**Kick-off: walking humanoid for our interaction and gait experiments**

Our group studies how people follow and talk to a walking robot. We need a two-legged humanoid with head, arms and legs that walks beside visitors, squats, waves and dances. We will build ten a year in our own workshop with outside suppliers, and repair them ourselves.

**Motion**
- 19 driven axes, as our motion software expects. Where they go is open.
- Walk at 1 m/s on level indoor floors. Squat on two legs. Stand on one leg for ten seconds.
- Carry 2 kg at each hand, at least 350 mm from the shoulder. No grasping.
- See a visitor's face and the floor ahead.

**Size and mass**
- 1290 mm tall, within 10 mm, to meet seated visitors at eye level.
- At most 600 mm wide and 300 mm deep with the arms down, for our transport cases.
- At most 50 kg without payload.

**Supply and safety**
- 48 V nominal, never above 60 V DC, braking included.
- 1.5 hours on a charge at a mean draw of 320 W. One person changes the battery without tools.
- One stop on the body and one at a distance. Either removes drive power while the computers keep logging.
- Unpowered, it hangs from our hoist by a strap 50 mm wide and 4 mm thick.
- Dry rooms up to 30 °C. Visitors must not be able to touch hot motors at the hips.

**Upkeep**
- Any joint's drive can be changed with hand tools, and the joint's zero found again without a measuring machine.

**Cost**
- Aim for €40,000 a robot in parts and outside work, with no spending on tooling that only pays at hundreds a year.

Processes and suppliers are open. Please bring a layout with its load cases, and say plainly where a target is tight or missed.

---

**What one leg has to hold**

The hardest static case is standing on one leg with 2 kg at each hand. My tally by limb gives 46.5 kg, above the 42 kg design mass, so I size with the heavier figure. The free leg, 11.3 kg, hangs 226 mm from the standing hip. Trunk, arms and payload, 27.9 kg, act at 113 mm. The hip roll axis therefore holds (11.3 × 0.226 + 27.9 × 0.113) × 9.81 = 56 N m. At the full 50 kg it would be 60 N m.

In a two-legged squat with the shins 40° forward, each knee is 148 mm ahead of the ankle. Half of what rests on the knees at the mass limit gives 24.3 × 9.81 × 0.148 = 35 N m. At the hand, 2 kg at 382 mm asks 7.5 N m of the shoulder, before the arm's own weight.

These loads fall into two groups, so I make two drives. Each has a frameless motor, a two-stage planetary set, a crossed roller bearing and its own driver board.

- Large, 114 mm across: 2.4 N m × 16 × 0.93 = 36 N m rated, 100 N m peak. It serves waist, hip roll, hip pitch and knee, seven in all.
- Small, 66 mm across: 0.42 × 36 × 0.93 = 14 N m rated, 40 N m peak. It serves shoulders, elbows, hip yaw and ankles, twelve in all.

One size throughout would be simpler to stock. But the bought parts of a large drive weigh about 1.1 kg more than those of a small one, and twelve of those would add 13 kg. Hip roll needs more than 36 N m, so it gets a 25:1 gear set in the same housing: 56 N m rated, with the driver limiting its peak to 100 N m.

**Hips within 300 mm of depth**

Roll comes first. Its drive sits behind the pelvis and turns a cradle, whose front journal runs in a second bearing. The yaw drive stands inside the cradle, so the roll and yaw axes cross. Stacking yaw above roll would add the length of a drive to the hip. A small drive's own bearing should not carry the leg's bending alone, so the yaw column runs in a second bearing 53 mm lower. At 100 N m that is a couple of 1.9 kN, against 5 kN for the slim bearing. The pitch drive hangs outside the leg and the knee drive inside it, on the same axis.

**A knee without a motor at the knee**

A drive at the knee would be direct, but it would swing about 2 kg at 239 mm below the hip. I keep it at the hip and pull the shin through a crank, a link and an equal lever of 32 mm. The price is a short effective arm when the leg is straight: 32 × cos 65° = 13.5 mm. At the hard stop, 3° further, it is 12 mm, and 100 N m puts 8.3 kN into the link.

That force settles the pieces. Each prong of the link's fork takes half, and the weaker one sees 4,150 N / 41 mm² = 101 MPa, where 7075-T6 yields at about 500. The crank's pin is loaded 7 mm from its root, so it bends at 8.3 kN × 7 mm / 168 mm³ = 346 MPa. It is therefore 42CrMo4, induction-hardened and ground with a 0.8 mm root fillet. Notches and fatigue aren't in these two sums, and have to be worked out for link and pin. Two spherical plain bearings carry the shin, at about 5 kN each with the stop's push and the body's weight included. They are rated at 11 kN moving.

**Two small motors share each ankle**

One drive for pitch and another for roll would give only 40 N m of pitch. With 54 kg on one foot, that lets the load move 75 mm from the ankle, but the toe is 128 mm ahead. So both drives sit in the shin, and two cranks and rods tilt the foot about a cross. Together they give 80 N m in pitch, where the toe needs 68, or 31 N m in roll, where the foot's 48 mm half width needs 25. They cannot give both at once, so the corners of the toe stay out of reach.

**Arms and torso**

Shoulder roll and elbow each sit in a band inside a ball, with a yoke round them. A falling arm meets its shoulder stop at about 90 N m, an estimate still to be tested. On the drive's output bearing alone this would be an equivalent load of 2 × 90 / 0.0327 = 5.5 kN, too much for a 3.83 kN bearing. An idler bearing 53.5 mm away turns it into a couple of 1.7 kN. That serves the roll drive only. The pitch drive has no idler, and the stop pushes on it with 90 / 0.0285 = 3.2 kN, 13 mm from its bearing: 3.2 + 2 × 3.2 × 13 / 32.7 = 5.7 kN, again too much for 3.83. So the neck needs a second bearing or the stop a larger radius, which the model doesn't have yet.

The torso is a box of two 4.76 mm bulkheads, a top plate, two shoulder mounts and a cup for the waist drive. The battery slides in from the back between two rails.

**Making ten a year**

At this volume a mould or casting pattern never pays, and the cost aim rules them out. Drive housings are turned from 6061 and then milled. Leg links are milled from 7075, with walls that a cutter can reach: the thigh is an open tray closed by a plate. Bulkheads are flat laser-cut sheet. Body covers, sleeves, hands and the lids of the hip pitch drives are printed in PA12. The M3 screws that hold the torso covers to the frame get 3.6 mm holes, since long prints scatter. The visor is printed in resin and polished.

Dowels in every output hub clock the link that lies on it. That fixes the link's angle on the hub, but doesn't bring back the joint's zero after a drive has been changed: a new encoder magnet is screwed in at any angle.

**Supply and cables**

480 Wh at 320 W is 1.5 hours. A contactor feeds five fused branches: 30 A for each leg and the waist, 15 A for each arm. The stop button and a radio stop both open the contactor's coil, while the computers are fed ahead of it. When braking cannot charge the pack, a chopper burns the energy in a 2 ohm resistor to hold the rail under 58 V.

Cables of 8 and 5 mm carry power and CAN from drive to drive. Every way passes a plug or is open at one side, so a cable can be changed without cutting it.

**Order of assembly**

Drives are built and tested first. The pelvis gets its roll drives and cradles. The upper body, complete but for its chest and back covers, is bolted down from inside the pelvis, and the lid closes that access. The legs follow, then the harness and covers, and the battery last. Lids and caps come off to reach a drive's plugs.

**Check against the brief**

- Volume: met. Nothing needs a mould or a casting pattern.
- 19 axes: met.
- Size: met, 1291 × 528 × 264 mm.
- Mass: 42 kg by design and 46.5 kg by tally. Both are under 50; to be weighed.
- Reach: met, 216 + 166 = 382 mm to the hand's centre.
- Payload: 7.5 of the shoulder's 14 N m, which leaves 6.5 for the arm itself; to be tested. The ball hand has no fixing for a load, so a strap must hold it.
- Squat: 35 of the knee's 36 N m rated, with the weight over the ankles. Friction and rising come on top and draw on the peak torque; to be tested.
- One leg: within peak torque. At 50 kg it exceeds the continuous rating, so ten seconds is to be tested for heat.
- Walking: 1 m/s over a 520 mm leg is 110°/s at the hip, against 640 available. Balance is to be tested.
- Sight: a depth camera in the head and a stereo camera on the pelvis; their views are to be tested.
- Run time: not shown. The 1.5 hours take all 480 Wh, with no reserve for the pack's cut-off or ageing, so it needs a larger pack; to be tested.
- 60 V limit and both stops: provided for, to be tested.
- Battery change: met, with two thumb screws and a door.
- Hoist: the strap passes the handle's 98 × 18 mm slot. The bar lies behind the centre of mass, so the robot hangs about 10° off upright. To be tested under load.
- Heat: missed so far. Slotted sleeves guard the drums of the large hip and knee drives. A metal lid would leave a drum's end bare, 114 mm across, so the hip pitch drives' lids are printed, and their brims end 3.5 mm from the sleeves. Between the two cables 8 mm of the brim's opening stays free, enough for a child's fingertip, and has to be closed. On the roll drives such a lid would meet the forearms when the waist turns, and on the knee drives it would meet its neighbour when a leg rolls 10° inward, where flat lids allow 12°. These four keep flat metal lids, which stay bare, as do the yaw drives' cradles. Visitors can reach both, so both need guards before release: flatter ones on the drums' ends, and at the cradles guards that fit the 3 mm between cradle and front plate and leave the cables free. What lids and guards cost in cooling has to be worked out. Touch temperatures at 30 °C are to be tested.
- Drive change: hand tools suffice, but a glued stop buffer covers two screws of each shoulder pitch drive, and must be peeled off and glued on again. Dowels clock the link but only screws clock the housing, so how closely the zero returns is to be tested. Finding the zero again is missed so far: before release each joint needs a gauge that holds both links at zero while a new encoder is read, and where each gauge bears on its links has to be worked out.
- Cost: not costed, so the €40,000 isn't shown; parts and outside work have to be priced first. Two drive sizes, sheet bulkheads and printed covers serve it.

Weak spots, of which I accept only the last:

- There are no brakes, so after a stop the limbs sink, and a robot off its hoist goes down. Near visitors it must therefore walk on a slack strap from a travelling hoist, and for that it isn't ready: before release its handle has to be worked out for the jerk of a fall. The strap pulls 70 mm from the edge on which the handle tips, and its two M6 screws lie 8 mm from it, so each takes 70 / 8 / 2 = 4.4 times the strap's force. The model doesn't have these changes yet: it still lacks the heat guards of roll drives, knee drives and cradles, the closures of the brims' openings, the zero gauges, the larger pack, the shoulder pitch's second bearing or wider stop and the lock between neck and band, and its handle isn't yet worked out for a fall. Hip roll, hip pitch, ankle pitch, shoulder roll and elbow have no hard stop of their own. Limbs can crush a hand, and stops wouldn't prevent it: each knee drive reaches 91.5 mm inward from its leg's middle, which leaves 226 − 2 × 91.5 = 43 mm between the two even when the robot just stands. So an attendant has to keep visitors out of the limbs' reach. You want it to walk beside visitors, so whether strap and attendant suit you is a question still open.
- Two M5 screws join each shoulder's neck to its band. At 7 kN preload and 0.15 friction they hold 45 N m. That covers the drive's 40, but not a fall onto the stop, after which the arm's zero must be checked. This stays open until dowels or a key lock neck and band together.
- Some arm and knee cables bend to about two diameters and must be fine-stranded. Moving cables usually want several times that, so these bends must be widened, or their life proven on a rig.
- Five drives need their CAN terminator bridged, so a spare must be set to match.

design.py (build123d, millimetres) builds the pieces and their assembly, and ends with product, the parts list, where each made piece names the folder of its shop programs. Its other words: bodies: what moves as one, the first standing still; joins: how the copies of a body hold; joints: a tree, each at 0 in the pose drawn; loops: pins that close a linkage; couples: gears, screws, belts and cables; cables: drawn only; order: each copy with the way it comes from, and how far; show: about six seconds of the product at work; yearly: how many are made in a year; spec: the ratings, loads, sizes and flows of such a product; drives: what moves each axis; tools: tool points with their payload; balances: it walks, flies, swims or balances; tolerances: datums, sizes and fits that matter, by piece. Part 1 of 5:

FILE: design.py
"""Walking humanoid: 19 axes, 1290 mm. It faces -y; +x is its left."""

import functools
import math
from collections import defaultdict
from types import SimpleNamespace

from build123d import *


# ---- Axes
LEG_X, LEG_Y = 113, -8
ROLL_Z, HIP_Z = 688, 520
THIGH, SHIN = 239, 231
TORSO_Y = -2
SHOULDER_X, SHOULDER_Z = 173, 1033
SHOULDER_TILT = 20  # the pitch axes rise outward, square to the flanks
ARM_SPREAD = 9  # the arms hang this far out
UPPER_ARM, FOREARM = 216, 166

# ---- Metric threads: pitch, clearance hole, head across, counterbore, key
METRIC = {
    2: SimpleNamespace(pitch=0.4, clear=2.4, head=3.8, bore=4.4, key=1.5),
    2.5: SimpleNamespace(pitch=0.45, clear=2.9, head=4.5, bore=5, key=2),
    3: SimpleNamespace(pitch=0.5, clear=3.4, head=5.5, bore=6, key=2.5),
    4: SimpleNamespace(pitch=0.7, clear=4.5, head=7, bore=7.5, key=3),
    5: SimpleNamespace(pitch=0.8, clear=5.5, head=8.5, bore=9.5, key=4),
    6: SimpleNamespace(pitch=1, clear=6.6, head=10, bore=11, key=5),
}
SUNK = 2.24  # ISO 10642 head, in diameters
LEAD = 0.5  # lead-in chamfer of seats and spigots
SLIP = 0.04  # taken off a spigot that is pushed in by hand
TIGHT, SEAT_TIGHT = 0.02, 0.01  # interference of a press fit, and of a ball bearing's N7 seat
SEAT_PLAY = 0.02  # taken off a journal on which a bearing's ring slides for service
STAND_OFF = 0.1  # left between two faces that must not land before the flanges do
GENERAL, STEP_PLACE = "ISO 2768-mK", 0.01  # the general tolerance, and that of two seats which both bear
DOWEL_POSITION, BEAM_POSITION = 0.02, 0.025  # tolerance of holes for dowels and pins; the same in a thigh beam, which has them on both sides
DOWEL_PLAY = 0.02  # a dowel is pressed into one piece, and slides into a hole in the other that is reamed so much over
RELIEF = 0.3  # taken off a face that must not bear beside the true seat
DOWEL, DOWEL_IN = (5, 12), 6  # between the plates of pelvis, cradle and thigh; how far it is pressed in
OVERRUN = 5  # the hard stops of waist, hip yaw and shoulder pitch lie so many degrees beyond these ranges
WAIST_RANGE, YAW_RANGE, SHOULDER_RANGE = 90, 30, (-60, 150)
PCB = 1.6
VOLTS = 48
TRUNK, SPUR = 8, 5  # drive cables: 2 x 4 and 2 x 1.5 mm2 in FEP, each with a CAN pair

# ---- Bearings and bushes: bore, outside, width
BEARINGS = {"688": (8, 16, 5), "6802": (15, 24, 5), "6901": (12, 24, 6), "6902": (15, 28, 7), "6808": (40, 52, 7)}
CRANK_BUSH, LEVER_BUSH, ANKLE_BUSH = (12, 14, 12), (10, 12, 10), (10, 12, 9)
ANKLE_BUSH_FLANGE = (18, 1)
KNEE_BEARING = SimpleNamespace(bore=12, outside=22, width=10, ring=7, sphere=18)  # GE 12 UK; each takes 5 kN at the knee's peak
RUNNING = 0.03  # taken off a pin that runs in a bush

# ---- Joint drives. The axis is z, the output looks up, the housing's front is z = 0, and depths count down from it.
LARGE = SimpleNamespace(  # waist, hip roll, hip pitch, knee
    name="Large", od=114, lip=3, lip_bore=74, nose=(78, 2), front=17.5, flange=20, gears=30, plate=32.5, stack=39.5, end=61.5,
    board=64, back=65, cap=94, top=77, well=72, board_d=85, board_screw=2.5, board_circle=78,
    roller=(50, 80, 13), roller_pitch=64.3, bearing="6802", boss=29, boss_end=45, seat=100, seat_play=0.06, gear_od=88,
    motor=(100, 15), overhang=6, rim=2.5, gap_d=75, rotor_bore=62, cup=57, cup_floor=48, slots=24, windows=(14, 39, 6),
    hub=73, hub_up=5, hub_screw=5, hub_circle=65, hub_screws=6, shoulder=60, pilot=20, pin=8, pin_play=0.05, pin_circle=38, pins=6, carrier_length=12, carrier_depth=8.5,
    hub_dowel=(5, 10), hub_dowel_in=5, hub_dowel_angle=90,
    tie=4, tie_circle=107, ties=6, tie_length=55, tie_sunk=0, mount=5, mount_circle=92, mounts=6, trim_circle=106, trims=3, dowel_angle=0,
    module=0.8, teeth=(32, 96), faces=(6, 3), planets=4, sun_end=13, flats=11, torque=(2.4, 6.7), rpm=1700, amps=(11, 31), phase_circle=64, phases=(130, 180, 230), thermistor=100, lead_hole=3,
)
SMALL = SimpleNamespace(  # shoulders, elbows, hip yaw, ankles
    name="Small", od=66, lip=2, lip_bore=37, nose=None, front=11.5, flange=14, gears=22, plate=24, stack=29, end=50,
    board=50, back=55.5, cap=40, top=63, well=36, board_d=47.6, board_screw=2, board_circle=42.6,
    roller=(25, 41, 8), roller_pitch=32.7, bearing="688", boss=20, boss_end=36, seat=52, seat_play=SLIP, gear_od=52,
    motor=(50, 14), overhang=4, rim=1.6, gap_d=35, rotor_bore=26, cup=22, cup_floor=37, slots=18, windows=None,
    hub=36, hub_up=4, hub_screw=3, hub_circle=29, hub_screws=8, shoulder=31, pilot=10, pin=4, pin_play=0.02, pin_circle=17, pins=3, carrier_length=8, carrier_depth=5,
    hub_dowel=(3, 8), hub_dowel_in=4.2, hub_dowel_angle=22.5,
    tie=3, tie_circle=58, ties=4, tie_length=45, tie_sunk=3.5, mount=4, mount_circle=54, mounts=4, trim_circle=56, trims=2, dowel_angle=112.5,
    module=0.6, teeth=(15, 75), faces=(5, 2), planets=3, sun_end=6.5, flats=5.5, torque=(0.42, 1.2), rpm=3800, amps=(4.4, 12.6), phase_circle=30, phases=(0, 120, 240), thermistor=155, lead_hole=1.6,
)
ROLL = SimpleNamespace(**{**vars(LARGE), "name": "Roll", "teeth": (24, 96)})  # the hip roll's gear set, which holds the body on one leg (56 N m with payload)
GEAR_EFFICIENCY, PEAK_LIMIT = 0.93, 100  # no driver lets its joint give more N m than this
MESH, DRIVE_FLATS, FLATS_PLAY = 0.2, 3, 0.12  # room round the gear wheels; length of the flats by which the rotor turns its sun, and their play, which the retaining compound fills
GEAR_DOWEL, GEAR_DOWEL_IN = (3, 10), 4  # two take the ring gear's torque; how far they go into the front housing
DOWEL_SLOT = (3.7, 3.04)  # radial, in the ring gear's flange: its pilot alone centres it
HOUSING_POCKETS, HUB_POCKET = (12, 97, 12, 14.5), (24, 7)  # in a large drive: diameter, circle, count, depth; diameter, depth
CARRIER_SCREW = 4  # draws the carrier to the hub: one in each of a large carrier's pins, one in the middle of a small one
RING_SHIM, HUB_SHIM = 0.2, 0.5  # each is chosen for its measured bearing ring, and nips it by 0.02 to 0.04 when the faces have met
PLATE_RING = SimpleNamespace(cord=1, height=0.8, width=1.3)  # an O-ring in a rebate holds the bearing plate on the ring gear
FLUTES = SimpleNamespace(wall=2.5, width=17, sweep=38, start=27)  # air ways between a large motor housing's tie screws
AIR_GAP, MAGNET_OVERHANG, BOND = 0.6, 2, 0.05  # frameless motors; BOND is the glue line
STEM, STEM_HEAD, STEM_GAP = 2.5, (4, 2), 3.5  # output encoder's stem and magnet, and its gap to the board: 40 mT at the chip
STEM_FOOT, STEM_BUSH = (2, 2.5), (STEM + 0.04, 4, 3)  # the stem's thread in the carrier; the bush in the sun shaft's end that centres its magnet
RING_MAGNET, RING_GAP = (8, 16, 2), 4  # rotor encoder: bore, outside, height; at this gap its field cancels on the axis
POWER_SOCKET, TRUNK_SOCKET = (-11.5, 0), (0.5, 15.6)  # a small driver's XT30 socket; a large driver's two XT60 sockets, at plus and minus y
DRIVE_MIDDLE = 28  # depth of a small drive's middle plane
SIDE_SCREWS = [(w, a) for w in (-6, 6) for a in (-10, 10)]  # M4, in a small drive's side: across, along
DRIVE_LID, LID_CIRCLE = (90, 2.5), 81  # over a large driver's sockets; circle of its screws
PORT_SILL = LARGE.board + PCB  # the gland lies between the board and the lid
PORT_DEPTH = (PORT_SILL + LARGE.top - DRIVE_LID[1]) / 2
GLAND = SimpleNamespace(start=37, end=42, width=26, pitch=8)  # keyed in a large cover's notch, for two trunks and a spur
CAP_GLAND = SimpleNamespace(start=22, end=27, width=17, pitch=6)  # in a small drive's cap, for two spurs
CABLE_NOTCH, NOTCH_DEPTH = 14, 60  # through a small cover's neck and down to its board; depth at which cables leave
ANCHOR = SimpleNamespace(play=0.2, wall=1.2, angle=235, r=12, cheek=2, length=4)  # in a ball joint's drive: its fork holds the cable that turns with the yoke
CORE, CAN_PAIR = 2.4, 2  # a spur's cores, where its jacket is taken off
CABLE_HOLE, CABLE_THROAT, CABLE_LINER = 7, 5.2, 10  # a spur is laid in sideways with its plugs on, and a slit liner of this length closes the hole
COVER_DIMPLE, COVER_RING, COVER_MARKS = 24, (52, 56), 38  # cut and spotted in a lid's face

# ---- Slotted sleeves of the large drives, and caps of the small ones
OUTER_SLEEVE = SimpleNamespace(d=128, start=24, shoulder=55, slots=(31, 49), seam=27, studs=())
INNER_SLEEVE = SimpleNamespace(d=122, start=22, shoulder=61, slots=(32, 54), seam=25, studs=(29, 57))
SLEEVE_SLOTS, SLOT_WIDTH, SLOT_SLANT = 16, 5.5, 42
SLEEVE_END, EAR, SLEEVE_STUDS = 119, 3, (3.5, 8)
HIP_LID = SimpleNamespace(top=80, wall=2, port=30, play=0.3)  # printed, with a brim as wide as the sleeve's end; port is the brim's opening for the cables
DRIVE_CAP = SimpleNamespace(d=64, top_d=52, top=68, block=30, wall=1.6)

# ---- Pelvis, about the middle of the hip roll axes
PELVIS_FRONT, PELVIS_REAR, PELVIS_PLATE = -58, 47, 10
PELVIS_TOP, PELVIS_BOTTOM, PELVIS_HALF = 32, -27, 55
PELVIS_ROOM = (100, 78, 52)
SPIGOT = 2  # depth of pilots between links
TRUNNION_BOSS, REAR_RING = 34, 61  # radii
FRONT_SCREWS = [(s * x, z) for s in (-1, 1) for x in (19, 28) for z in (27, -22)]
REAR_SCREWS = [(s * 32, z) for s in (-1, 1) for z in (20, -17)]
LID_SCREWS = [(s * 48, y) for s in (-1, 1) for y in (-43, 42)]
KEEPER_CIRCLE = 28.6
PELVIS_POCKET = [(96, -19), (96, 26), (71, 6)]
PELVIS_PANEL, PELVIS_CHIN = 34, (22, -16)  # raised middle: half width; the round under it: radius, centre
STEREO, STEREO_Z, STEREO_BASE, STEREO_SCREWS = (128, 26, 34), 5, 63, 90
IMU, IMU_SCREWS = (40, 30, 12), 32
LID = 3.04
DATA_HOLE = 18  # passes an XT60 or USB plug
USB_LEADS = ((2.5, 4), (-2.5, 3))  # of the stereo camera and the inertial sensor: x, diameter
DATA_GLAND = SimpleNamespace(thread=20, pitch=1.5, stud=8, hexagon=24, collar=5, length=20)  # M20 x 1.5; grips both leads where they leave the pelvis
PELVIS_DOWELS = [(-22, STEREO_Z), (22, STEREO_Z)]  # bring both hip roll bearings into line
TRUNNION_FLOAT = 0.5  # the front bearing's play each way along its journal
CONE_D, CONE_BORE = (100, 116), 40
WAIST_FACE = 741  # height of the waist drive's front
WAIST_STOP = SimpleNamespace(r=45, d=9, height=4)  # a stud under the cup, in an arc in the cone

# ---- Hip cradle and yaw column, about the crossing of roll and yaw
CRADLE = (76, 90)
CRADLE_TOP, CRADLE_BOTTOM, CRADLE_COLLAR = 26, -38, (62, -49)
CRADLE_CHEEK, CRADLE_PLATE = 5, 9
CRADLE_SLOT = SimpleNamespace(y=21, z=-2, length=39, width=9)
YAW_FACE, YAW_BEARING = -24, -75  # the two yaw bearings stand 53 apart
YAW_STOP = SimpleNamespace(room=56, tip=17.3, width=6, root=6.4, top=-28.5, under=-34)  # a lug in the cradle, in a recess of the column
CRADLE_DOWELS = [(-27, -32), (27, -32)]
TRUNNION_SCREWS, FLANGE_SCREWS = (17, 5, -7, -19), (21, -21)  # heights
FLANGE_TOP = (18, 48)
COLUMN, COLUMN_BORE, COLUMN_CIRCLE = 56, 35, 46
HIP_CLAMP = SimpleNamespace(y=40, z=0, pitch=16, seat=7.5, fore=20, aft=5, thick=15, groove=-10, cable=TRUNK)  # about its two screws
CLAMP_HEIGHT, CLAMP_SQUEEZE = 25, 0.4

# ---- Hip bracket and thigh, about the hip pitch axis; x counts outward from the leg's middle
HIP_PLATE, HIP_PLATE_HALF = (66, 81), 30  # underside and top
HIP_SCREWS, HIP_MARK = (-20, 0, 20), (14, 76)
HIP_SKIRT, SKIRT_SCREWS = (5, 56), [(-22, 61), (22, 61)]  # inner face and underside; its screws are the joint's second row
PITCH_RING, PITCH_RING_R = (18, 41), 61
THIGH_FRONT, THIGH_REAR, THIGH_HALF, THIGH_WALL = -48, 11, 14.5, 8
THIGH_HEAD, THIGH_RIM, THIGH_SPLIT = 53, 6, -9.5
CHEEK = (11, 19)  # inner and outer face of the knee's and ankle's cheeks
CHEEK_R, CHEEK_TOP, WALL_END = 21, -187, -190
CHEEK_POCKETS = [[(5, -193), (-11, -193), (-8, -216), (1, -216)], [(-17, -193), (-41, -193), (-28, -217), (-15, -217)]]
CHEEK_INSIDE = [(-6, -194), (-42, -194), (-22, -229)]
THIGH_SEAMS = (-53, -110, -167)
THIGH_SCREWS = [(THIGH_FRONT + THIGH_WALL / 2, z) for z in THIGH_SEAMS] + [(THIGH_REAR - THIGH_WALL / 2, z) for z in (-75, -121, -167)]
THIGH_DOWELS = [(THIGH_FRONT + THIGH_WALL / 2, -138), (THIGH_REAR - THIGH_WALL / 2, -98)]
THIGH_TABS = SimpleNamespace(angles=(85, 30, -30), width=13, bore=79, top=1.5, screw=-3.5)  # tie the plate's head to the beam's rim
THIGH_VENTS = ((-82, 40), (-130, 27))  # in the left thigh's front: middle, length
THIGH_CLAMP = SimpleNamespace(y=-14, z=-151, pitch=10, seat=6.5, fore=23, aft=24, thick=19, groove=18, cable=SPUR)
GUSSET = [(-40, 48, 62), (-118, 25, 17), (-136, 19, 14)]  # height, outer face, rear face
GUSSET_FRONT, GUSSET_SCREWS = -42, [(-30, -105), (-6, -105)]
GUSSET_RIBS, GUSSET_WINDOW = (range(-32, 17, 12), -98), [(16, -65, 2), (42, -65, 2), (16, -110, 2)]  # on its outer face: places and lower end; in its inner wall
GUSSET_NOTCH, GUSSET_ARCH = (9, -119), 37  # the cable's way out: width and top; from this x outward it is cut back for the drum's sleeve
KNEE_LEVER, KNEE_LEVER_ANGLE = 32, 65  # above the forward level
KNEE_CRANK, KNEE_CRANK_BORE, CRANK_FILLET = 5.5, 44, 0.8  # its pin is hardened, and ground with its root fillet
LEVER_HEAD, LEVER_TAIL = (13, 1.5), 9  # the lever pin's head, and its thin end in the link's inner prong
CIRCLIP = SimpleNamespace(shaft=8, thick=0.8, groove=7.6, width=0.9, edge=0.6, outside=10.8, lug=3.2)  # DIN 471 8 x 0.8
LINK_DEPTH, LINK_EYE, CRANK_EYE, LINK_HALF, LINK_SLOT = 14, 10.5, 10.5, 9, 42
LEVER_HALF, SIDE_PLAY = 5, 0.3
KNEE_STOP = SimpleNamespace(angle=3, wall_end=27, flank=((0, 8), (33, 6)))  # the lever's flank (height and radius of its ends) meets the thigh's rear wall so far past straight
SHAFT_HEAD = 2.5
ANKLE_SHAFT = SimpleNamespace(d=BEARINGS["6902"][0], half=CHEEK[1], head=19.2)
KNEE_SHAFT = SimpleNamespace(d=KNEE_BEARING.bore, half=CHEEK[1] + (KNEE_BEARING.width - KNEE_BEARING.ring) / 2, head=27)

# ---- Shin, about the knee axis
ANKLE_DRIVES = (-77, -147)
SHIN_HALF, SHIN_DEPTH, TONGUE_HALF, TONGUE_R, NECK_DEPTH = 15.5, 37, 7, 17, 16.5
SHIN_TOP, SHIN_NECK = -34, -185
SHIN_FRONT = [(-NECK_DEPTH, SHIN_NECK, 7), (-SHIN_DEPTH, -166, 12), (-SHIN_DEPTH, -54, 12), (-TONGUE_R, SHIN_TOP - 1, 7), (-TONGUE_R, 0), (2 - TONGUE_R, 13, 8), (-4, 13)]
SHIN_BACK = [(TONGUE_R, 1), (TONGUE_R, SHIN_TOP, 3.5), (26, SHIN_TOP), (26, -45, 8), (SHIN_DEPTH, -57, 12), (SHIN_DEPTH, -166, 12), (NECK_DEPTH, SHIN_NECK, 7)]
SHIN_END = 22  # above the ankle axis
SHIN_WINDOW, WINDOW_STEP = (-110, 42, 15), 1  # middle, length, width; the step round it
SHIN_CABLE = (30.5, sum(ANKLE_DRIVES) / 2)  # the cable between the ankle drives crosses here, in front of both rods
NECK_POCKET, TONGUE_POCKET = (-194, 22, 9), (-27.5, 22, 9)  # middle, length, height

# ---- Ankle and foot, about the crossing of the ankle's axes
ANKLE_Z = HIP_Z - THIGH - SHIN
ANKLE_CHEEK_TOP, ANKLE_CHEEK_SCREWS = 32, [(-11, 26), (0, 26), (11, 26)]
CHEEK_DOWEL, CHEEK_DOWELS = (4, 28), [(-5.5, 26), (5.5, 26)]  # through the shin, into both cheeks
ANKLE_CRANK, ROD_X, CRANK_BOSS = 62, 24, (14, 2.5)
CRANK_RINGS = ((25, 4), (21, 10), (11, 12))  # radius, height above the crank's underside
ROD_END = SimpleNamespace(ball=14, bore=6, neck=8.5, width=16, eye=19, thick=6, length=28, shank=10, hexagon=11, thread=13)
ROD_D, ROD_THREAD, ROD_ENGAGED, JAM_NUT = 9.525, 16, 10, 3  # the rods are 3/8 inch bright bar
CROSS_BODY, CROSS_ARM, CROSS_KEEL = (32, 26), 14, (19, 13)  # the keel under the rear arm: depth, width
ROLL_STOP = SimpleNamespace(angle=22, r=13, pin=(6, 16), out=6)  # a pin in the keel, in an arc in the heel lug
LUG_Y, LUG_THICK, LUG_HALF, LUG_TOP, HEEL_END = 33, 8, 12, 11, 72
LUG_RECESS = (17, 0.8)
LUG_SOLE, LUG_PLAY = (-14, 9), 0.3  # the front lug's foot: its end, its thickness; each lug's play along its recess, in which its screws centre it
FRONT_LUG_SCREWS, REAR_LUG_SCREWS = [(s * 6.5, y) for s in (-1, 1) for y in (-37, -19)], [(0, 41), (0, 64)]
TOE, HEEL, INSTEP = (-80, 48), (90, 44), 210  # y and radius of toe and heel; radius of the hollow sides
SOLE, FOOT_FLOOR, FOOT_STEP, FOOT_TOP, FOOT_RIM = 5, 11, 17, 24, (2, 7)

# ---- Torso, about the waist axis; heights are above the floor
TORSO_TOP, TORSO_BOTTOM, TORSO_HALF = 1074, 753, 48.5
FLANK = 73  # from the shoulder's centre to the flank
TORSO_WIDEST = 946
TORSO_LOWER = [(110, 900, 40), (102, 808, 34), (56, TORSO_BOTTOM, 30)]
SHELL, COVER, SEAM = 3, 2.5, 0.3
CHEST = [(-85, 4, 0), (-106, 14, 9)]  # y, how far inside the side shells, and how much higher its lower edge lies
BACK = [(80, 3, 0), (103, 16, 0)]
PANEL_FRONT, PANEL_SEAM = -132, (1.5, 0.8)
INLETS = [(TORSO_TOP, -67, 26, 15), (TORSO_BOTTOM, -73, 16, 11)]  # in the chest's top and underside: height, y, length, count
SLOT, SLOT_PITCH = 4.5, 7
PANEL_BASE = [(70, 1058, 14), (110, 948, 20), (84, 885, 14)]
PANEL_FACE = [(66, 1047, 12), (96, 958, 16), (73, 916, 8)]
COVER_SCREWS = [(s * x, z) for s in (-1, 1) for x, z in ((62, 1064), (110, 934), (91, 816), (60, 777))]
COVER_HOLE = 3.6  # ISO 273 coarse, since the printed covers and shells scatter over their length
SHELL_EAR, COVER_SEAT = (10, 1.8), 5  # the side shells' ears under the covers' screws; height of those screws' heads
COLLAR_RING = (92, 81, 10)  # round each shoulder: outside, bore, height
FRAME_HALF, BULKHEAD = 39, 4.76
CUP_D, CUP_BOTTOM, WINGS, WING_HALF = 122, 736, (784, 800), 76
WING_SCREWS = [(s * x, 792) for s in (-1, 1) for x in (58, 70)]
ARCH = (51, 822)  # half width and top of the bulkheads' opening for the waist drive
TOP_PLATE, TOP_HALF, TOP_SCREWS = (1058, 1071), 54, (-44, 44)
SHELL_SCREWS, TOP_POCKET = [(32, -28), (32, 8)], (37, 0, 26, 46)
MOUNT_FACE, MOUNT, MOUNT_SCREWS, MOUNT_CABLE = 81, (12, 92), 36, 38  # shoulder mounts: depth, thickness and length
SHOULDER_LUG = SimpleNamespace(inner=24.5, outer=32.5, sweep=36, height=6, corner=2.5)  # on the mount; a dog on the shoulder's neck meets it through the buffer
BUFFER = SimpleNamespace(inner=22, outer=35, sweep=96)  # 15 of 90 Shore A rubber at each end; squeezed to half, it takes a falling arm's 9 J at 90 N m
NECK_STEM, NECK_PILOT, NECK_FLANGE = 42, 3.7, (73, 74.5)  # the cable coils on the stem, and the flange keeps it from the stop
NECK_D, NECK_BORE, NECK_CIRCLE = 40, 32, 28
HANDLE_HALF, HANDLE_SCREWS = 57, [(-32, 31), (32, 31)]
HANDLE_SIDE = [(23, TOP_PLATE[1]), (47, TOP_PLATE[1]), (47, 1086, 10), (93, 1109, 10), (101, 1109), (101, 1118), (82, 1118), (23, 1087)]
HANDLE_SLOTS = ((55, 14), (76, 18))  # middle and width along y

# ---- Supply and computers
BATTERY, BATTERY_Z = (130, 138, 80), 882
RAIL, RAIL_FLANGE, RAIL_END, RAIL_TAB, RAIL_PLAY, RAIL_BEND = 1.52, 24, 88, (60, 18), 0.4, 1.6
RAIL_SCREWS = [(-20, 12), (20, 12)]
BATTERY_MOUTH, FUNNEL, FUNNEL_PLAY = 2, (99, 88.5), 0.3  # room at each side in the back cover, which narrows between these y to less than the rails leave
BATTERY_ROOM = 0.6  # between the battery and the rib in its door
SOCKET, SOCKET_Z, SOCKET_SCREWS = (30, 12, 8), 910, 42
POWER_BOARD, POWER_PCB, POWER_Z, POWER_SCREWS, STANDOFF = (140, 66), 2, 862, (130, 56), 8
BRANCH_X, BRANCH_Y, INLET_X, INLET_Y, BUS_X, BRAKE_AT = (-50, -30, -10, 30, 50), -16, 8, 22, 40, (10, -7.5)  # sockets on the power board
COMPUTER, COMPUTER_Z, COMPUTER_SCREWS, COMPUTER_BASE = (104, 42, 84), 992, (116, 60), 4
CONTACTOR = SimpleNamespace(x=-52, z=968, size=(40, 40, 42), screws=52)
CONVERTER = SimpleNamespace(x=50, z=968, size=(56, 18, 42), screws=66)
FEED_FUSE, FUSE_AT, EARTH_AT = (14, 8), (-62, 957), (74, 915)  # on the contactor's inlet; the frame's earth screw
CONTROLLER = SimpleNamespace(x=20, z=1030, size=(80, 14, 36), screws=90)
WAY, WAY_RADIUS, WAY_TRIM = (22, 68), 5, (1, 1.5)  # cable windows in the bulkheads; wall and lip of their rubber trim
SIDE_WAYS = [(-84, 872, 0), (84, 872, 0)]  # x, z, turn
FRONT_WAYS, REAR_WAYS = [*SIDE_WAYS, (-66, 936, 90), (66, 936, 90)], [*SIDE_WAYS, (-3, 974, 0)]
WAIST_WAY, HEAD_WAY = (-70, 815), (0, 1046)
FAN, FAN_AT, FAN_SCREWS = (60, 15), (28, 1012), 50
STOP_AT, STOP_HOLE, STOP_PAD, STOP_RIB = (-42, 1025), 16.2, (44, 2), 8  # its whole head stands proud, on a thickened pad with a rib round it
RADIO_STOP = SimpleNamespace(x=-50, z=1046, size=(30, 12, 18), screws=40)
RESISTOR = SimpleNamespace(x=-58, z=1005, size=(50, 16, 17), screws=(39.7, 21.4), lug=(8, 2), terminal=10)  # the 50 W aluminium-housed size
SWITCH, SWITCH_AT, SWITCH_NECK = (14.5, 29, 42), (0, 957), 10
SPEAKER, SPEAKER_AT = (40, 5.5), (44, 803)
DOOR, DOOR_SCREWS = (164, 100, 3), 148
CABLE_BUSH = (10, DATA_HOLE, 22)  # bore, shank, flange
CABLE_PANEL = SimpleNamespace(half=70, top=828, lap=4, slot=34, sill=792)  # stays on the frame when the back cover comes off; the harness drops into its slot from above
HARNESS_CLAMP = SimpleNamespace(width=56, foot=773, depth=13, seat=6, screws=(45, 781), trunks=11)

# ---- Arm joints, about the ball's centre: z along the joint's axis, the limb toward -y
BALL_R, BAND_HALF, BAND_FLAT, BAND_SEAT = 53, 19, 45, 35
BAND_SCREWS, BAND_CABLE = 21.5, (-22.5, 10.5)
BAND_SPOT = (6.5, 46.5)  # spot faces, on which the drill starts the two holes for the stem screws' key: diameter and level
BAND_MARKS = [(s * 38, t * 7) for s in (-1, 1) for t in (-1, 1)]
NECK_PAD = 59  # the shoulder neck tapers to this, so that the collar clears it with the arm 10 degrees in
BAND_SLOTS, BAND_SLOT = ((26, 52), (99, 44), (164, 30)), (41.5, 12)  # start and sweep; radius and width
YOKE, YOKE_HALF, YOKE_END, YOKE_SCREWS = (29, 36), 10, 59.5, (-44, -54)
YOKE_LUG = (21, 31, 6, 39)  # inner and outer face, half width, top
COLLAR_D, COLLAR_NECK, COLLAR_SPAN, COLLAR_BORE = 55, 50, (60, 78), 35
CAP_FLAT, CAP_EAR, IDLER_WALL = 44, 30.5, 1.6
YOKE_CABLE = SimpleNamespace(x=16, floor=34, grip=(-23, -17), rib=2)  # its channel over the idler arm, and the cap's two ribs that hold it there
CAP_TAB = (12.5, 63, 38.5)  # half width, reach, height
DISC_D, DISC_TOP, DISC_SHANK, DISC_SEAT = 46, 49.5, 38, 43
TUBE_D, TUBE_BORE, TUBE, TUBE_SCREW = 42, 34.9, 90, 7.5
WRIST_D, WRIST_SPAN, WRIST_WEB = 54, (51, 72), 57
SHOULDER_NECK = ((66, 52), (76, 57), (76, 62))  # diameter and depth
NOTCH, NECK_NOTCHES, COLLAR_NOTCH = (4, 3), (90, 105, 150), 57  # width and depth; their angles on the neck's rim; where a yoke collar's two end
HAND_D, HAND_COLLAR, HAND_HOLLOW = 62, (50, 37), 38
HAND_FLATS = (14, 15, 33)  # four, sunk in its collar: width, and from where to where

# ---- Head, in a frame that leans back 45 degrees: x across, y from chin to crest, z out of the face
HEAD_AT, HEAD_LEAN = (0, 2, 1200), 45
HEAD_OUTLINE = [(0, -128), (23, -122), (36, -112), (47, -100), (56, -86), (61, -52), (58, -22), (50, 22), (41, 56), (32, 100)]
HEAD_ROWS = [  # y, half width, face, rear edge, middle of the back, visor's crown below the face
    (-134, 26, -4, -21, -23, 4), (-112, 38, 15, -15, -19, 3), (-87, 56, 39, 3, -11, 1), (-50, 61, 64, 21, -6, 0), (-24, 58, 71, 24, -11, 0),
    (22, 50, 68, 18, -25, 1), (53, 42, 54, 7, -35, 1), (78, 36, 40, -3, -32, 3), (106, 31, 20, -12, -15, 4)]
BEZEL_OUTLINE = [(0, -125), (19, -121), (34, -110), (51, -89), (58, -60), (56, -28), (51, 2), (46, 24), (34, 48), (0, 58)]
VISOR_OUTLINE = [(0, -121), (14, -117), (27, -106), (40, -86), (47, -58), (46, -28), (42, 1), (38, 22), (28, 43), (0, 52)]
HEAD_WALL, HEAD_RIM, VISOR_CROWN, VISOR, VISOR_LEDGE = 2.5, 5, (47, 11), 2, 3
VISOR_POSTS, VISOR_POST = [(-28, -72, 32), (28, -72, 32), (0, 34, 50)], (12, 10, 4)  # where the visor's bosses meet the head's tubes; tube, boss, floor
NECK_TOP, NECK_SCREWS, NECK_SOCKET, SOCKET_FRONT = 1204, (1176, 1190), 47, -24
DEPTH_CAMERA, CAMERA_Z, CAMERA_SCREWS, CAMERA_PLATE = (80, 25, 25), 1210, 45, 1.9

X, Y, Z = Vector(1, 0, 0), Vector(0, 1, 0), Vector(0, 0, 1)
ACROSS = Plane.YZ  # sketches in (y, z), extruded along x
UPRIGHT = Plane.XZ  # sketches in (x, z), extruded toward -y
LOW = (Align.CENTER, Align.CENTER, Align.MIN)
HIGH = (Align.CENTER, Align.CENTER, Align.MAX)


# ---------------------------------------------------------------- Sketches and holes
def outline(*points):
    """A closed outline. A third number rounds that corner, or chamfers it if it is negative."""
    spots, ends = [Vector(*p[:2]) for p in points], []
    for k, point in enumerate(points):
        here, size = spots[k], point[2] if len(point) > 2 else 0
        back, on = (spots[k - 1] - here).normalized(), (spots[(k + 1) % len(spots)] - here).normalized()
        half = math.radians(back.get_angle(on)) / 2
        cut = size / math.tan(half) if size > 0 else -size
        crown = here + (back + on).normalized() * (size / math.sin(half) - size) if size > 0 else None
        ends.append((here + back * cut, crown, here + on * cut))
    edges = []
    for (start, crown, end), following in zip(ends, ends[1:] + ends[:1]):
        if crown is not None:
            edges.append(Edge.make_three_point_arc(start, crown, end))
        elif (end - start).length > 1e-6:
            edges.append(Edge.make_line(start, end))
        if (following[0] - end).length > 1e-6:
            edges.append(Edge.make_line(end, following[0]))
    face = Face(Wire(edges))
    return face if face.normal_at().Z > 0 else -face


def half_section(*points):
    """An outline of (radius, z) to revolve about z."""
    return UPRIGHT * outline(*points)


def ring_section(bore, outside, low, high, edge=0):
    return half_section((bore / 2, low, -edge * bool(bore)), (outside / 2, low, -edge), (outside / 2, high, -edge), (bore / 2, high, -edge * bool(bore)))


def mirrored(points):
    """The right half of a symmetric outline, followed by its left half."""
    return [*points, *((-p[0], *p[1:]) for p in reversed(points))]


def inset(points, by):
    """A clockwise outline moved inward; its corner radii follow."""
    moved = []
    for k, (u, v, radius) in enumerate(points):
        here = Vector(u, v)
        a, b = (here - Vector(*points[k - 1][:2])).normalized(), (Vector(*points[(k + 1) % len(points)][:2]) - here).normalized()
        na, nb = Vector(a.Y, -a.X), Vector(b.Y, -b.X)
        spot = here + (na + nb) * (by / (1 + na.dot(nb)))
        moved.append((spot.X, spot.Y, max(radius - by if a.cross(b).Z < 0 else radius + by, 4)))
    return moved


def polar(radius, degrees):
    return radius * math.cos(math.radians(degrees)), radius * math.sin(math.radians(degrees))


def circle_of(diameter, count, first=0, centre=(0, 0)):
    return [(centre[0] + u, centre[1] + v) for u, v in (polar(diameter / 2, first + 360 * k / count) for k in range(count))]


def corners_of(width, height, centre=(0, 0)):
    return [(centre[0] + s * width / 2, centre[1] + t * height / 2) for s in (-1, 1) for t in (-1, 1)]


def pair_of(pitch, centre=(0, 0)):
    return [(centre[0] + s * pitch / 2, centre[1]) for s in (-1, 1)]


def tangent_from(point, centre, radius, side):
    """Where a line from the point touches the circle."""
    du, dv = point[0] - centre[0], point[1] - centre[1]
    u, v = polar(radius, math.degrees(math.atan2(dv, du) + side * math.acos(radius / math.hypot(du, dv))))
    return centre[0] + u, centre[1] + v


def frame(origin, z=Z, x=X):
    return Location(Plane(origin, x_dir=x, z_dir=z))


def mouths(way, level, spots):
    """Places on the face that looks along way and lies at that coordinate; spots are the other two coordinates."""
    axis = [abs(v) for v in way].index(1)
    return [Location(Plane((*spot[:axis], level, *spot[axis:]), z_dir=way)) for spot in spots]


def drill(way, level, spots, d, depth, lead=0):
    with Locations(*mouths(way, level, spots)):
        Cylinder(d / 2, depth, align=HIGH, mode=Mode.SUBTRACT)
        if lead:
            Cone(d / 2, d / 2 + lead, lead, align=HIGH, mode=Mode.SUBTRACT)


def tap(way, level, spots, m, depth, through=False):
    """A thread at its major diameter; a blind one is drilled three pitches deeper."""
    drill(way, level, spots, m, depth)
    if not through:
        drill(way, level, spots, round(m - METRIC[m].pitch, 2), depth + 3 * METRIC[m].pitch)


def clearance(way, level, spots, m, depth, counterbore=0, sunk=False):
    drill(way, level, spots, METRIC[m].clear, depth, lead=sunk * (SUNK * m - METRIC[m].clear) / 2)
    if counterbore:
        drill(way, level, spots, METRIC[m].bore, counterbore)


def dowel_seats(way, level, spots, d, depth, tight=False):
    """Reamed, and half a millimetre deeper than the dowel goes."""
    drill(way, level, spots, d - TIGHT if tight else d + DOWEL_PLAY, depth + 0.5, lead=0.3)


def sector(radius, first, last):
    """A fan about the origin that reaches past that radius."""
    return outline((0, 0), *(polar(2 * radius, first + (last - first) * k / 6) for k in range(7)))


def ring_sector(inner, outer, middle, sweep, corner):
    with BuildSketch() as shape:
        Circle(outer)
        Circle(inner, mode=Mode.SUBTRACT)
        add(sector(outer, middle - sweep / 2, middle + sweep / 2), mode=Mode.INTERSECT)
        fillet([v for v in shape.vertices() if abs(math.remainder(math.degrees(math.atan2(v.Y, v.X)) - middle, 360)) > sweep / 4], corner)
    return shape.sketch


def keyhole(plane, spot, toward, depth):
    """A hole for a spur's liner, open to the rim at that angle; it goes along the plane's normal."""
    with BuildSketch() as way:
        with Locations(Pos(*spot) * Rot(Z=toward)):
            Circle(CABLE_HOLE / 2)
            Rectangle(BALL_R, CABLE_THROAT, align=(Align.MIN, Align.CENTER))
    extrude(plane * way.sketch, abs(depth), plane.z_dir * depth, mode=Mode.SUBTRACT)


def spigot(way, level, spots, d, height, lead=LEAD):
    with Locations(*mouths(way, level, spots)):
        Cylinder(d / 2, height - lead, align=LOW)
        if lead:
            with Locations((0, 0, height - lead)):
                Cone(d / 2, d / 2 - lead, lead, align=LOW)


def round_corners(sketch, spots, radius):
    """Rounds the corner of the sketch that is nearest to each spot."""
    fillet([sketch.vertices().sort_by_distance(Vector(*spot))[0] for spot in spots], radius)


# ---------------------------------------------------------------- Joint drives
def tie_holes(size):
    return circle_of(size.tie_circle, size.ties, 180 / size.ties)


def mount_holes(size, centre=(0, 0), first=0):
    return circle_of(size.mount_circle, size.mounts, first, centre)


def hub_holes(size, centre=(0, 0), first=0):
    return circle_of(size.hub_circle, size.hub_screws, first, centre)


def dowel_holes(size):
    return circle_of(size.tie_circle, 2, size.dowel_angle)


def hub_dowels(size, first=0):
    return circle_of(size.hub_circle, 2, size.hub_dowel_angle + first)


def hub_dowel_seats(size, way, level, spots):
    """In the link that lies on a hub."""
    dowel_seats(way, level, spots, size.hub_dowel[0], size.hub_dowel[1] - size.hub_dowel_in)


def lid_holes():
    return circle_of(LID_CIRCLE, 6, 30)


def gear_ratio(size):
    """Two like stages: the sun drives, the ring stands, the carrier follows."""
    sun, ring = size.teeth
    return round((1 + ring / sun) ** 2)


def magnet_seat(size):
    return size.board - RING_GAP - RING_MAGNET[2]


def pin_holes(size):
    return circle_of(size.pin_circle, size.pins, 30)


def carrier_holes(size):
    return [(0, 0)] if size is SMALL else pin_holes(size)


def board_holes(size):
    return circle_of(size.board_circle, 3, 60 if size is LARGE else 90)


def trim_holes(size):
    return circle_of(size.trim_circle, size.trims, 60 if size is LARGE else 90)


def bearing_depth(size):
    return size.lip + size.roller[2]


def rotor_span(size):
    return size.stack - MAGNET_OVERHANG, size.stack + size.motor[1] + MAGNET_OVERHANG


def inner_ring_d(code):
    bore, outside, _ = BEARINGS[code]
    return round(bore + 0.32 * (outside - bore), 1)


def front_housing(size):
    r, seat, lip = size.od / 2, (size.roller[1] - SEAT_TIGHT) / 2, size.lip_bore / 2
    nose = [(lip, size.nose[1]), ((size.nose[0] - SLIP) / 2, size.nose[1], -LEAD), ((size.nose[0] - SLIP) / 2, 0)] if size.nose else [(lip, 0)]
    rear = -size.front  # lands on the ring gear's flange, so that the tie screws press straight through the three rims
    with BuildPart() as housing:
        revolve(half_section(*nose, (r - SLIP / 2, 0, -LEAD), (r - SLIP / 2, rear), (seat, rear, -0.3), (seat, -size.lip), (lip, -size.lip)), Axis.Z)
        tap(-Z, -size.front, tie_holes(size), size.tie, size.front, through=True)
        tap(Z, 0, mount_holes(size), size.mount, size.front, through=True)
        drill(-Z, rear, dowel_holes(size), GEAR_DOWEL[0] - TIGHT, GEAR_DOWEL_IN + 1, lead=0.3)
        if size is LARGE:
            d, circle, count, depth = HOUSING_POCKETS
            drill(-Z, -size.front, circle_of(circle, count, 180 / count), d, depth)
    return housing.part


def motor_housing(size):
    r, stator = (size.od - SLIP) / 2, (size.motor[0] + BOND) / 2
    shoulder, face = size.motor[0] / 2 - size.rim / 2, -size.flange
    with BuildPart() as housing:
        revolve(half_section((size.seat / 2, face, -LEAD), (r, face), (r, -size.end), (stator, -size.end, -LEAD), (stator, -size.stack),
                             (shoulder, -size.stack), (shoulder, -size.plate), (size.seat / 2, -size.plate)), Axis.Z)
        clearance(-Z, -size.end, tie_holes(size), size.tie, size.end - size.flange)
        drill(Z, face, dowel_holes(size), GEAR_DOWEL[0] + DOWEL_PLAY, GEAR_DOWEL_IN + 1, lead=0.3)
        if size is LARGE:
            with BuildSketch(Plane.XY.offset(-size.end)):
                for angle in range(0, 360, 360 // size.ties):
                    SlotArc(Edge.make_circle(size.motor[0] / 2 + FLUTES.wall + FLUTES.width / 2, start_angle=angle - FLUTES.sweep / 2, end_angle=angle + FLUTES.sweep / 2), FLUTES.width)
            extrude(amount=size.end - FLUTES.start, mode=Mode.SUBTRACT)
        else:
            tap(X, r, [(w, a - DRIVE_MIDDLE) for w, a in SIDE_SCREWS], 4, r - shoulder + 1, through=True)
    return housing.part


def gland_plan(form, side):
    """A gland seen along the drive's axis; its round ends key it in the flanks of the notch."""
    with BuildSketch() as plan:
        with Locations((side * (form.start + form.end) / 2, 0)):
            SlotCenterToCenter(form.width, form.end - form.start, rotation=90)
    return plan.sketch


def drive_cover(size):
    """Open at the back, where the motor's leads are soldered and the cables are plugged in."""
    r, pilot, recess, ledge = (size.od - SLIP) / 2, size.motor[0] / 2, size.board_d / 2 + 0.2, size.board + PCB
    cap, well, spigot_end = size.cap / 2, size.well / 2, size.end - 1.5
    if size is LARGE:
        lid, seat = DRIVE_LID[0] / 2, size.top - DRIVE_LID[1]
        back = [(cap, -size.back), (cap, -size.top, -0.7), (lid, -size.top, -0.3), (lid, -seat), (well, -seat),
                (well, -ledge), (recess, -ledge), (recess, -size.end), (pilot - 1.6, -size.end), (pilot - 1.6, -spigot_end)]
    else:
        seat, journal = size.top - BEARINGS["6808"][2], cap - SEAT_PLAY / 2
        back = [(cap + 1.5, -size.back), (cap + 1.5, -seat), (journal, -seat), (journal, -size.top, -LEAD), (well, -size.top, -LEAD), (well, -ledge), (recess, -ledge), (recess, -spigot_end)]
    with BuildPart() as cover:
        revolve(half_section((pilot, -spigot_end, -0.3), (pilot, -size.end), (r, -size.end), (r, -size.back, -0.3), *back), Axis.Z)
        clearance(-Z, -size.back, tie_holes(size), size.tie, size.back - size.end, counterbore=size.tie_sunk)
        tap(-Z, -size.back, trim_holes(size), 3, size.back - size.end, through=True)
        if size is LARGE:
            tap(Z, -ledge, board_holes(size), size.board_screw, seat - ledge, through=True)
            tap(-Z, -seat, lid_holes(), 3, seat - ledge, through=True)
            with Locations((0, 0, -size.back)):
                Box(size.od, GLAND.width, size.top, align=(Align.MIN, Align.CENTER, Align.MAX), mode=Mode.SUBTRACT)
            extrude(Plane.XY.offset(-size.back) * gland_plan(GLAND, 1), size.top, -Z, mode=Mode.SUBTRACT)
        else:
            tap(Z, -ledge, board_holes(size), size.board_screw, size.top - ledge, through=True)
            with Locations((0, 0, -ledge)):
                Box(size.od, CABLE_NOTCH, size.top, align=(Align.MAX, Align.CENTER, Align.MAX), mode=Mode.SUBTRACT)
    return cover.part


def make_large_lid():
    """Closes a large cover, and squeezes the gland on the cables."""
    (d, thick), top = DRIVE_LID, -LARGE.top
    with BuildPart() as lid:
        spigot(Z, top, [(0, 0)], d - 2 * SLIP, thick, 0)
        revolve(ring_section(*COVER_RING, top, top + 0.5), Axis.Z, mode=Mode.SUBTRACT)
        clearance(-Z, top, lid_holes(), 3, thick, sunk=True)
    return lid.part


def make_hip_lid():
    """The same for the hip pitch drives, which have room for a brim; it hides the hot cover as far as the sleeve's ears."""
    (d, thick), face, top = DRIVE_LID, -LARGE.top, -HIP_LID.top
    r, well, brim = (d - 0.5) / 2, LARGE.well / 2, SLEEVE_END / 2
    seat, under, end = face + thick, face - HIP_LID.play, -LARGE.back - EAR - 0.5
    with BuildPart() as lid:
        revolve(half_section((0, face), (well, face), (well, seat), (r, seat), (r, under), (brim - HIP_LID.wall, under), (brim - HIP_LID.wall, end), (brim, end), (brim, top, 2), (0, top)), Axis.Z)
        with Locations((LARGE.cap / 2, 0, under)):
            Box(LARGE.od, HIP_LID.port, 20, align=(Align.MIN, Align.CENTER, Align.MIN), mode=Mode.SUBTRACT)
        revolve(ring_section(*COVER_RING, top, top + 0.5), Axis.Z, mode=Mode.SUBTRACT)
        clearance(-Z, face, lid_holes(), 3, thick, sunk=True)
        drill(-Z, top, lid_holes(), SUNK * 3 + 0.3, face - top)
        drill(-Z, top, [(0, 0)], COVER_DIMPLE, 1)
        drill(-Z, top, circle_of(COVER_MARKS, 6, 30), 3, 0.6)
    return lid.part


def output_hub(size):
    """A large hub's end lands flat on its carrier, and a shim under the flange nips the bearing's ring; a small hub stops short of its stiffer carrier."""
    r, journal, pocket = (size.hub - SLIP) / 2, (size.roller[0] + SEAT_TIGHT) / 2, HUB_POCKET[0] / 2
    if size is LARGE:
        end, floor = bearing_depth(size), size.hub_up - HUB_POCKET[1]
        face, under = [(0, floor), (pocket, floor), (pocket, size.hub_up)], [(r, HUB_SHIM - size.lip), (journal, HUB_SHIM - size.lip)]
    else:
        end, shoulder = bearing_depth(size) - STAND_OFF, size.shoulder / 2 - 0.2
        face, under = [(0, size.hub_up)], [(r, 0.4 - size.lip), (shoulder, 0.4 - size.lip), (shoulder, -size.lip), (journal, -size.lip)]
    with BuildPart() as hub:
        revolve(half_section(*face, (r, size.hub_up, -LEAD), *under, (journal, -end, -LEAD), (size.pilot / 2, -end, -LEAD), (size.pilot / 2, -size.lip - 2), (0, -size.lip - 2)), Axis.Z)
        clearance(Z, size.hub_up, carrier_holes(size), CARRIER_SCREW, size.hub_up + end, counterbore=CARRIER_SCREW + 0.5)
        tap(Z, size.hub_up, hub_holes(size), size.hub_screw, size.hub_up + size.lip, through=True)
        drill(-Z, -end, pin_holes(size), size.pin, size.roller[2] - 1)  # reamed for the carrier's pins
        dowel_seats(Z, size.hub_up, hub_dowels(size), size.hub_dowel[0], size.hub_dowel_in, tight=True)
    return hub.part

def bearing_plate(size):
    _, outside, width = BEARINGS[size.bearing]
    r, seat, shoulder = (size.seat - size.seat_play) / 2, (outside - SEAT_TIGHT) / 2, outside / 2 - 1.2
    rim = [(r - 2, -size.gears), (r - 2, -size.flange - 1.5), (r, -size.flange - 1.5)] if size.gear_od < size.seat else [(r, -size.gears)]  # stands on the ring gear
    back, ledge, wall = STAND_OFF - size.plate, PLATE_RING.height - size.plate, size.seat / 2 - PLATE_RING.width
    with BuildPart() as plate:
        revolve(half_section((seat, -size.gears, -0.3), *rim, (r, ledge), (wall, ledge), (wall, back), (size.boss / 2, back), (size.boss / 2, -size.boss_end, -0.3), (seat, -size.boss_end, -0.3),
                             (seat, width - size.boss_end), (shoulder, width - size.boss_end), (shoulder, -size.gears - width), (seat, -size.gears - width)), Axis.Z)
    return plate.part


def plate_ring(size):
    with BuildPart() as ring:
        Torus((size.seat - PLATE_RING.cord) / 2, PLATE_RING.cord / 2)
    return ring.part


def ring_shim(size):
    return make_ring(size.lip_bore, size.roller[1] - 0.2, RING_SHIM)


def rotor_hub(size):
    """Slides on the sun shaft with retaining compound, cold; two flats carry the torque."""
    front, rear = rotor_span(size)
    r, shaft, end = size.rotor_bore / 2 - 0.015, size.sun_end / 2, rear + 1
    nose, magnet, floor = inner_ring_d(size.bearing) / 2, (RING_MAGNET[1] + BOND) / 2, magnet_seat(size)
    rim, step = floor + RING_MAGNET[2], floor - DRIVE_FLATS
    boss = [(magnet + 2, -end), (magnet + 2, -rim)] if rim > end else []
    with BuildPart() as hub:
        revolve(half_section((size.cup / 2, -front), (r, -front, -LEAD), (r, -rear), (r + 1.5, -rear), (r + 1.5, -end), *boss, (magnet, -rim), (magnet, -floor), (size.flats / 2, -floor),
                             (size.flats / 2, -step), (shaft, -step), (shaft, -size.boss_end, -0.3), (nose, -size.boss_end), (nose, -size.cup_floor), (size.cup / 2, -size.cup_floor)), Axis.Z)
        with BuildSketch(Plane.XY.offset(-floor)):
            RectangleRounded(size.sun_end + 0.6, size.flats, 1.7)
        extrude(amount=DRIVE_FLATS + 0.3, mode=Mode.SUBTRACT)  # runs out into the bore
        if size.windows:
            d, circle, count = size.windows
            drill(Z, -size.cup_floor, circle_of(circle, count), d, end - size.cup_floor)
    return hub.part


def driver_board(size):
    """Lies on z = 0 with its sockets up; in the drive it is turned over about x."""
    with BuildPart() as board:
        Cylinder(size.board_d / 2, PCB, align=LOW)
        drill(Z, PCB, [(x, -y) for x, y in board_holes(size)], size.board_screw + 0.2, PCB)
        drill(Z, PCB, [polar(size.phase_circle / 2, -angle) for angle in size.phases], size.lead_hole, PCB)
    return board.part


def stator(size):
    (od, stack), top = size.motor, -size.stack
    inner, outer = size.gap_d / 2 + 1.3, od / 2 - size.rim
    with BuildPart() as part:
        revolve(half_section((inner, top + size.overhang, -1), (outer, top + size.overhang, -1), (outer, top), (od / 2, top), (od / 2, top - stack), (outer, top - stack), (outer, top - stack - size.overhang, -1),
                             (inner, top - stack - size.overhang, -1), (inner, top - stack), (size.gap_d / 2, top - stack), (size.gap_d / 2, top), (inner, top)), Axis.Z)
    return part.part


def magnet_rotor(size):
    front, rear = rotor_span(size)
    with BuildPart() as part:
        revolve(ring_section(size.rotor_bore, size.gap_d - 2 * AIR_GAP, -rear, -front), Axis.Z)
    return part.part


def ring_gear(size):
    """The tie screws go through holes in its flange, and the dowels through radial slots."""
    r, pilot, seat, body = (size.od - SLIP) / 2, (size.roller[1] - SLIP) / 2, (size.seat - SLIP) / 2, (size.gear_od - SLIP) / 2
    step = [(seat, -size.flange - 1.5), (body, -size.flange - 1.5)] if size.gear_od < size.seat else []
    bore, end = size.module * size.teeth[1] / 2, size.gears - STAND_OFF * bool(step)
    nose = bearing_depth(size) + RING_SHIM  # closes the bearing's split ring through the shim
    with BuildPart() as ring:
        revolve(half_section((size.lip_bore / 2, -nose), (pilot, -nose, -0.3), (pilot, -size.front), (r, -size.front), (r, -size.flange), (seat, -size.flange), *step,
                             (body, -end, -0.3), (bore, -end), (bore, -size.front - 1), (size.lip_bore / 2, -size.front - 1)), Axis.Z)
        clearance(Z, -size.front, tie_holes(size), size.tie, size.flange - size.front)
        with BuildSketch(Plane.XY.offset(-size.flange)):
            with PolarLocations(size.tie_circle / 2, 2, size.dowel_angle):
                SlotOverall(*DOWEL_SLOT)
        extrude(amount=size.flange - size.front, mode=Mode.SUBTRACT)
    return ring.part


def sun_face(size):
    return size.gears - 3 * MESH - size.faces[1]


def planet_carrier(size):
    sun, ring = (size.module * teeth for teeth in size.teeth)
    planets, wheel = circle_of((sun + ring) / 2, size.planets), (ring - sun) / 2 - 2 * MESH
    face, plate, second, first, bore = bearing_depth(size), size.lip_bore / 2 - 0.5, carrier_back(size) + MESH, sun_face(size), STEM / 2 + 0.4
    between = second + size.faces[0] + MESH
    with BuildPart() as carrier:
        revolve(half_section((0, -size.lip - 2.5), ((size.pilot - SLIP) / 2, -size.lip - 2.5, -LEAD), ((size.pilot - SLIP) / 2, -face), (size.shoulder / 2, -face), (size.shoulder / 2, -face - 0.5),
                             (plate, -face - 0.5), (plate, MESH - second), (0, MESH - second)), Axis.Z)
        spigot(Z, -face, pin_holes(size), size.pin - size.pin_play, size.roller[2] - 2.5)
        for depth, width in zip((second, first), size.faces):
            spigot(-Z, MESH - depth, planets, wheel / 3, MESH, 0)
            spigot(-Z, -depth, planets, wheel, width, 0)
        revolve(half_section((bore, -second), (sun / 2 + 2 * MESH, -second), (sun / 2 + 2 * MESH, -between), (plate - 1, -between), (plate - 1, MESH - first), (bore, MESH - first)), Axis.Z)
        drill(Z, -size.lip - 2.5, carrier_holes(size), CARRIER_SCREW, size.carrier_depth)
        drill(-Z, -carrier_back(size), [(0, 0)], STEM_FOOT[0], STEM_FOOT[1] + 0.5)
    return carrier.part


def carrier_back(size):
    return size.front + 1


def sun_tail(size):
    return magnet_seat(size) - 0.5


def sun_shaft(size):
    shaft, end, sun = BEARINGS[size.bearing][0] / 2, sun_tail(size), size.module * size.teeth[0] / 2 - MESH
    shoulder, seat, teeth_end = inner_ring_d(size.bearing) / 2, (size.sun_end - RUNNING) / 2, size.gears - 2 * MESH
    with BuildPart() as part:
        revolve(half_section((STEM / 2 + 0.4, -sun_face(size)), (sun, -sun_face(size)), (sun, -teeth_end), (shoulder, -teeth_end), (shoulder, -size.gears),
                             (shaft, -size.gears), (shaft, -size.boss_end), (seat, -size.boss_end), (seat, -end, -0.3), (STEM / 2 + 0.4, -end)), Axis.Z)
        with Locations(*((0, s * (size.flats - FLATS_PLAY + 4) / 2, -end) for s in (-1, 1))):
            Box(size.sun_end, 4, DRIVE_FLATS, align=LOW, mode=Mode.SUBTRACT)
        drill(-Z, -end, [(0, 0)], *STEM_BUSH[1:])
    return part.part


def encoder_stem(size):
    """Goes in through its bush, and is screwed into the carrier by its head."""
    (thread, length), seat, head = STEM_FOOT, carrier_back(size), size.board - STEM_GAP - STEM_HEAD[1]
    with BuildPart() as stem:
        revolve(half_section((0, length - seat), (thread / 2, length - seat, -0.3), (thread / 2, -seat), (STEM / 2, -seat), (STEM / 2, -head), (0, -head)), Axis.Z)
        with BuildSketch(Plane.XY.offset(-head)):
            RegularPolygon(STEM_HEAD[0] / 2, 6)
        extrude(amount=-STEM_HEAD[1])
    return stem.part


def ring_magnet(size):
    bore, outside, height = RING_MAGNET
    with BuildPart() as magnet:
        revolve(ring_section(bore, outside, -magnet_seat(size) - height, -magnet_seat(size)), Axis.Z)
    return magnet.part


def race(bore, outside, width, pitch, outer):
    p, h, middle = pitch / 2 + (0.25 if outer else -0.25), (outside - bore) / 8, width / 2
    far, lip = (outside / 2, p - 0.48) if outer else (bore / 2, p)
    seal = lambda face, inward: [(lip, face), (lip, face + inward), (p, face + inward)] if outer else [(p, face)]
    with BuildPart() as ring:
        revolve(half_section((far, 0, -0.3), *seal(0, 0.8), (p, middle - h), (p + h, middle), (p, middle + h), *seal(width, -0.8)[::-1], (far, width, -0.3)), Axis.Z)
    return ring.part


def knee_ring(outer):
    """A ring of the knee's spherical plain bearing, about its centre."""
    b = KNEE_BEARING
    with BuildPart() as ring:
        if outer:
            revolve(half_section((b.bore / 2, -b.ring / 2), (b.outside / 2, -b.ring / 2, -0.3), (b.outside / 2, b.ring / 2, -0.3), (b.bore / 2, b.ring / 2)), Axis.Z)
            Sphere(b.sphere / 2 + 0.02, mode=Mode.SUBTRACT)
        else:
            revolve(ring_section(b.bore, b.outside, -b.width / 2, b.width / 2), Axis.Z)
            Sphere(b.sphere / 2, mode=Mode.INTERSECT)
    return ring.part


def ball_ring(code, outer):
    bore, outside, width = BEARINGS[code]
    with BuildPart() as ring:
        if outer:
            revolve(half_section((inner_ring_d(code) / 2 + 0.2, 0), (outside / 2, 0, -0.3), (outside / 2, width, -0.3), (inner_ring_d(code) / 2 + 0.2, width)), Axis.Z)
        else:
            revolve(ring_section(bore, inner_ring_d(code), 0, width), Axis.Z)
    return ring.part


def sleeve(form, hand):
    """Guards a large drive's hot housing; its slanted slots let the air at it."""
    bore, middle = LARGE.od / 2 + 0.25, -sum(form.slots) / 2
    length = (form.slots[1] - form.slots[0]) / math.cos(math.radians(SLOT_SLANT))
    with BuildPart() as part:
        revolve(half_section((bore, -form.start, -LEAD), (form.d / 2, -form.start, -1), (form.d / 2, -form.shoulder, 3), (SLEEVE_END / 2, -form.shoulder - 3), (SLEEVE_END / 2, -LARGE.back), (bore, -LARGE.back)), Axis.Z)
        with BuildSketch(Plane.XY.offset(-LARGE.back - EAR)):
            with PolarLocations(LARGE.trim_circle / 2 + 1, LARGE.trims, 60):
                RectangleRounded(10, 14, 3)
        extrude(amount=EAR)
        clearance(-Z, -LARGE.back - EAR, trim_holes(LARGE), 3, EAR)
        with BuildSketch(*(Plane((*polar(bore - 3, a), middle), x_dir=Z, z_dir=polar(1, a)) for a in (360 * k / SLEEVE_SLOTS for k in range(SLEEVE_SLOTS)))):
            SlotOverall(length, SLOT_WIDTH, rotation=hand * SLOT_SLANT)
        extrude(amount=12, mode=Mode.SUBTRACT)
        revolve(ring_section(form.d - 1.2, form.d + 2, -form.seam - 0.5, -form.seam + 0.5), Axis.Z, mode=Mode.SUBTRACT)
        for depth in form.studs:
            with Locations(*(frame((*polar(form.d / 2 - 0.5, a), -depth), (*polar(1, a), 0), Z) for a in (360 * (k + 0.25) / SLEEVE_STUDS[1] for k in range(SLEEVE_STUDS[1])))):
                Cone(SLEEVE_STUDS[0] / 2, SLEEVE_STUDS[0] / 2 - 0.6, 1.2, align=LOW)
    return part.part


def make_left_hip_sleeve():
    return sleeve(OUTER_SLEEVE, 1)


def make_right_hip_sleeve():
    return sleeve(OUTER_SLEEVE, -1)


def make_drum_sleeve():
    return sleeve(INNER_SLEEVE, -1)


def drive_cap(strap):
    """Closes a small drive's back; the cables leave toward -x. The strap runs round to the shin's front, over two of the drive's screws, and has holes for their key."""
    c, back = DRIVE_CAP, SMALL.back
    with BuildPart() as cap:
        revolve(half_section((0, -back), (c.d / 2, -back), (c.d / 2, -back - 4), (c.top_d / 2, -c.top, 2), (0, -c.top)), Axis.Z)
        with BuildSketch(Plane.XY.offset(-c.top)):
            RectangleRounded(c.d - 6, c.block, 4)
            if strap:
                with Locations((SHIN_DEPTH / 2 + 1.25, 0)):
                    Rectangle(SHIN_DEPTH + 2.5, c.block)
        extrude(amount=c.top - back)
        if strap:
            with Locations((SHIN_DEPTH, 0, -back)):
                Box(2.5, c.block, back - DRIVE_MIDDLE - 5, align=(Align.MIN, Align.CENTER, Align.MIN))
            drill(X, SHIN_DEPTH + 2.5, [(w, a - DRIVE_MIDDLE) for w, a in SIDE_SCREWS if a < 0], 4, 2.5)
        drill(Z, -back, [(0, 0)], SMALL.cap + 0.5, c.top - back - c.wall)
        drill(Z, -back, [(0, 0)], SMALL.cap + 4, 1, lead=LEAD)
        with Locations((0, 0, -back)):
            Box(c.d, CAP_GLAND.width, c.top - back - c.wall, align=(Align.MAX, Align.CENTER, Align.MAX), mode=Mode.SUBTRACT)
        extrude(Plane.XY.offset(-back) * gland_plan(CAP_GLAND, -1), c.top - back - c.wall, -Z, mode=Mode.SUBTRACT)
        clearance(-Z, -c.top, trim_holes(SMALL), 3, c.top - back, counterbore=c.top - back - 3)
    return cap.part


def make_drive_cap():
    return drive_cap(strap=False)


def make_strapped_cap():
    return drive_cap(strap=True)
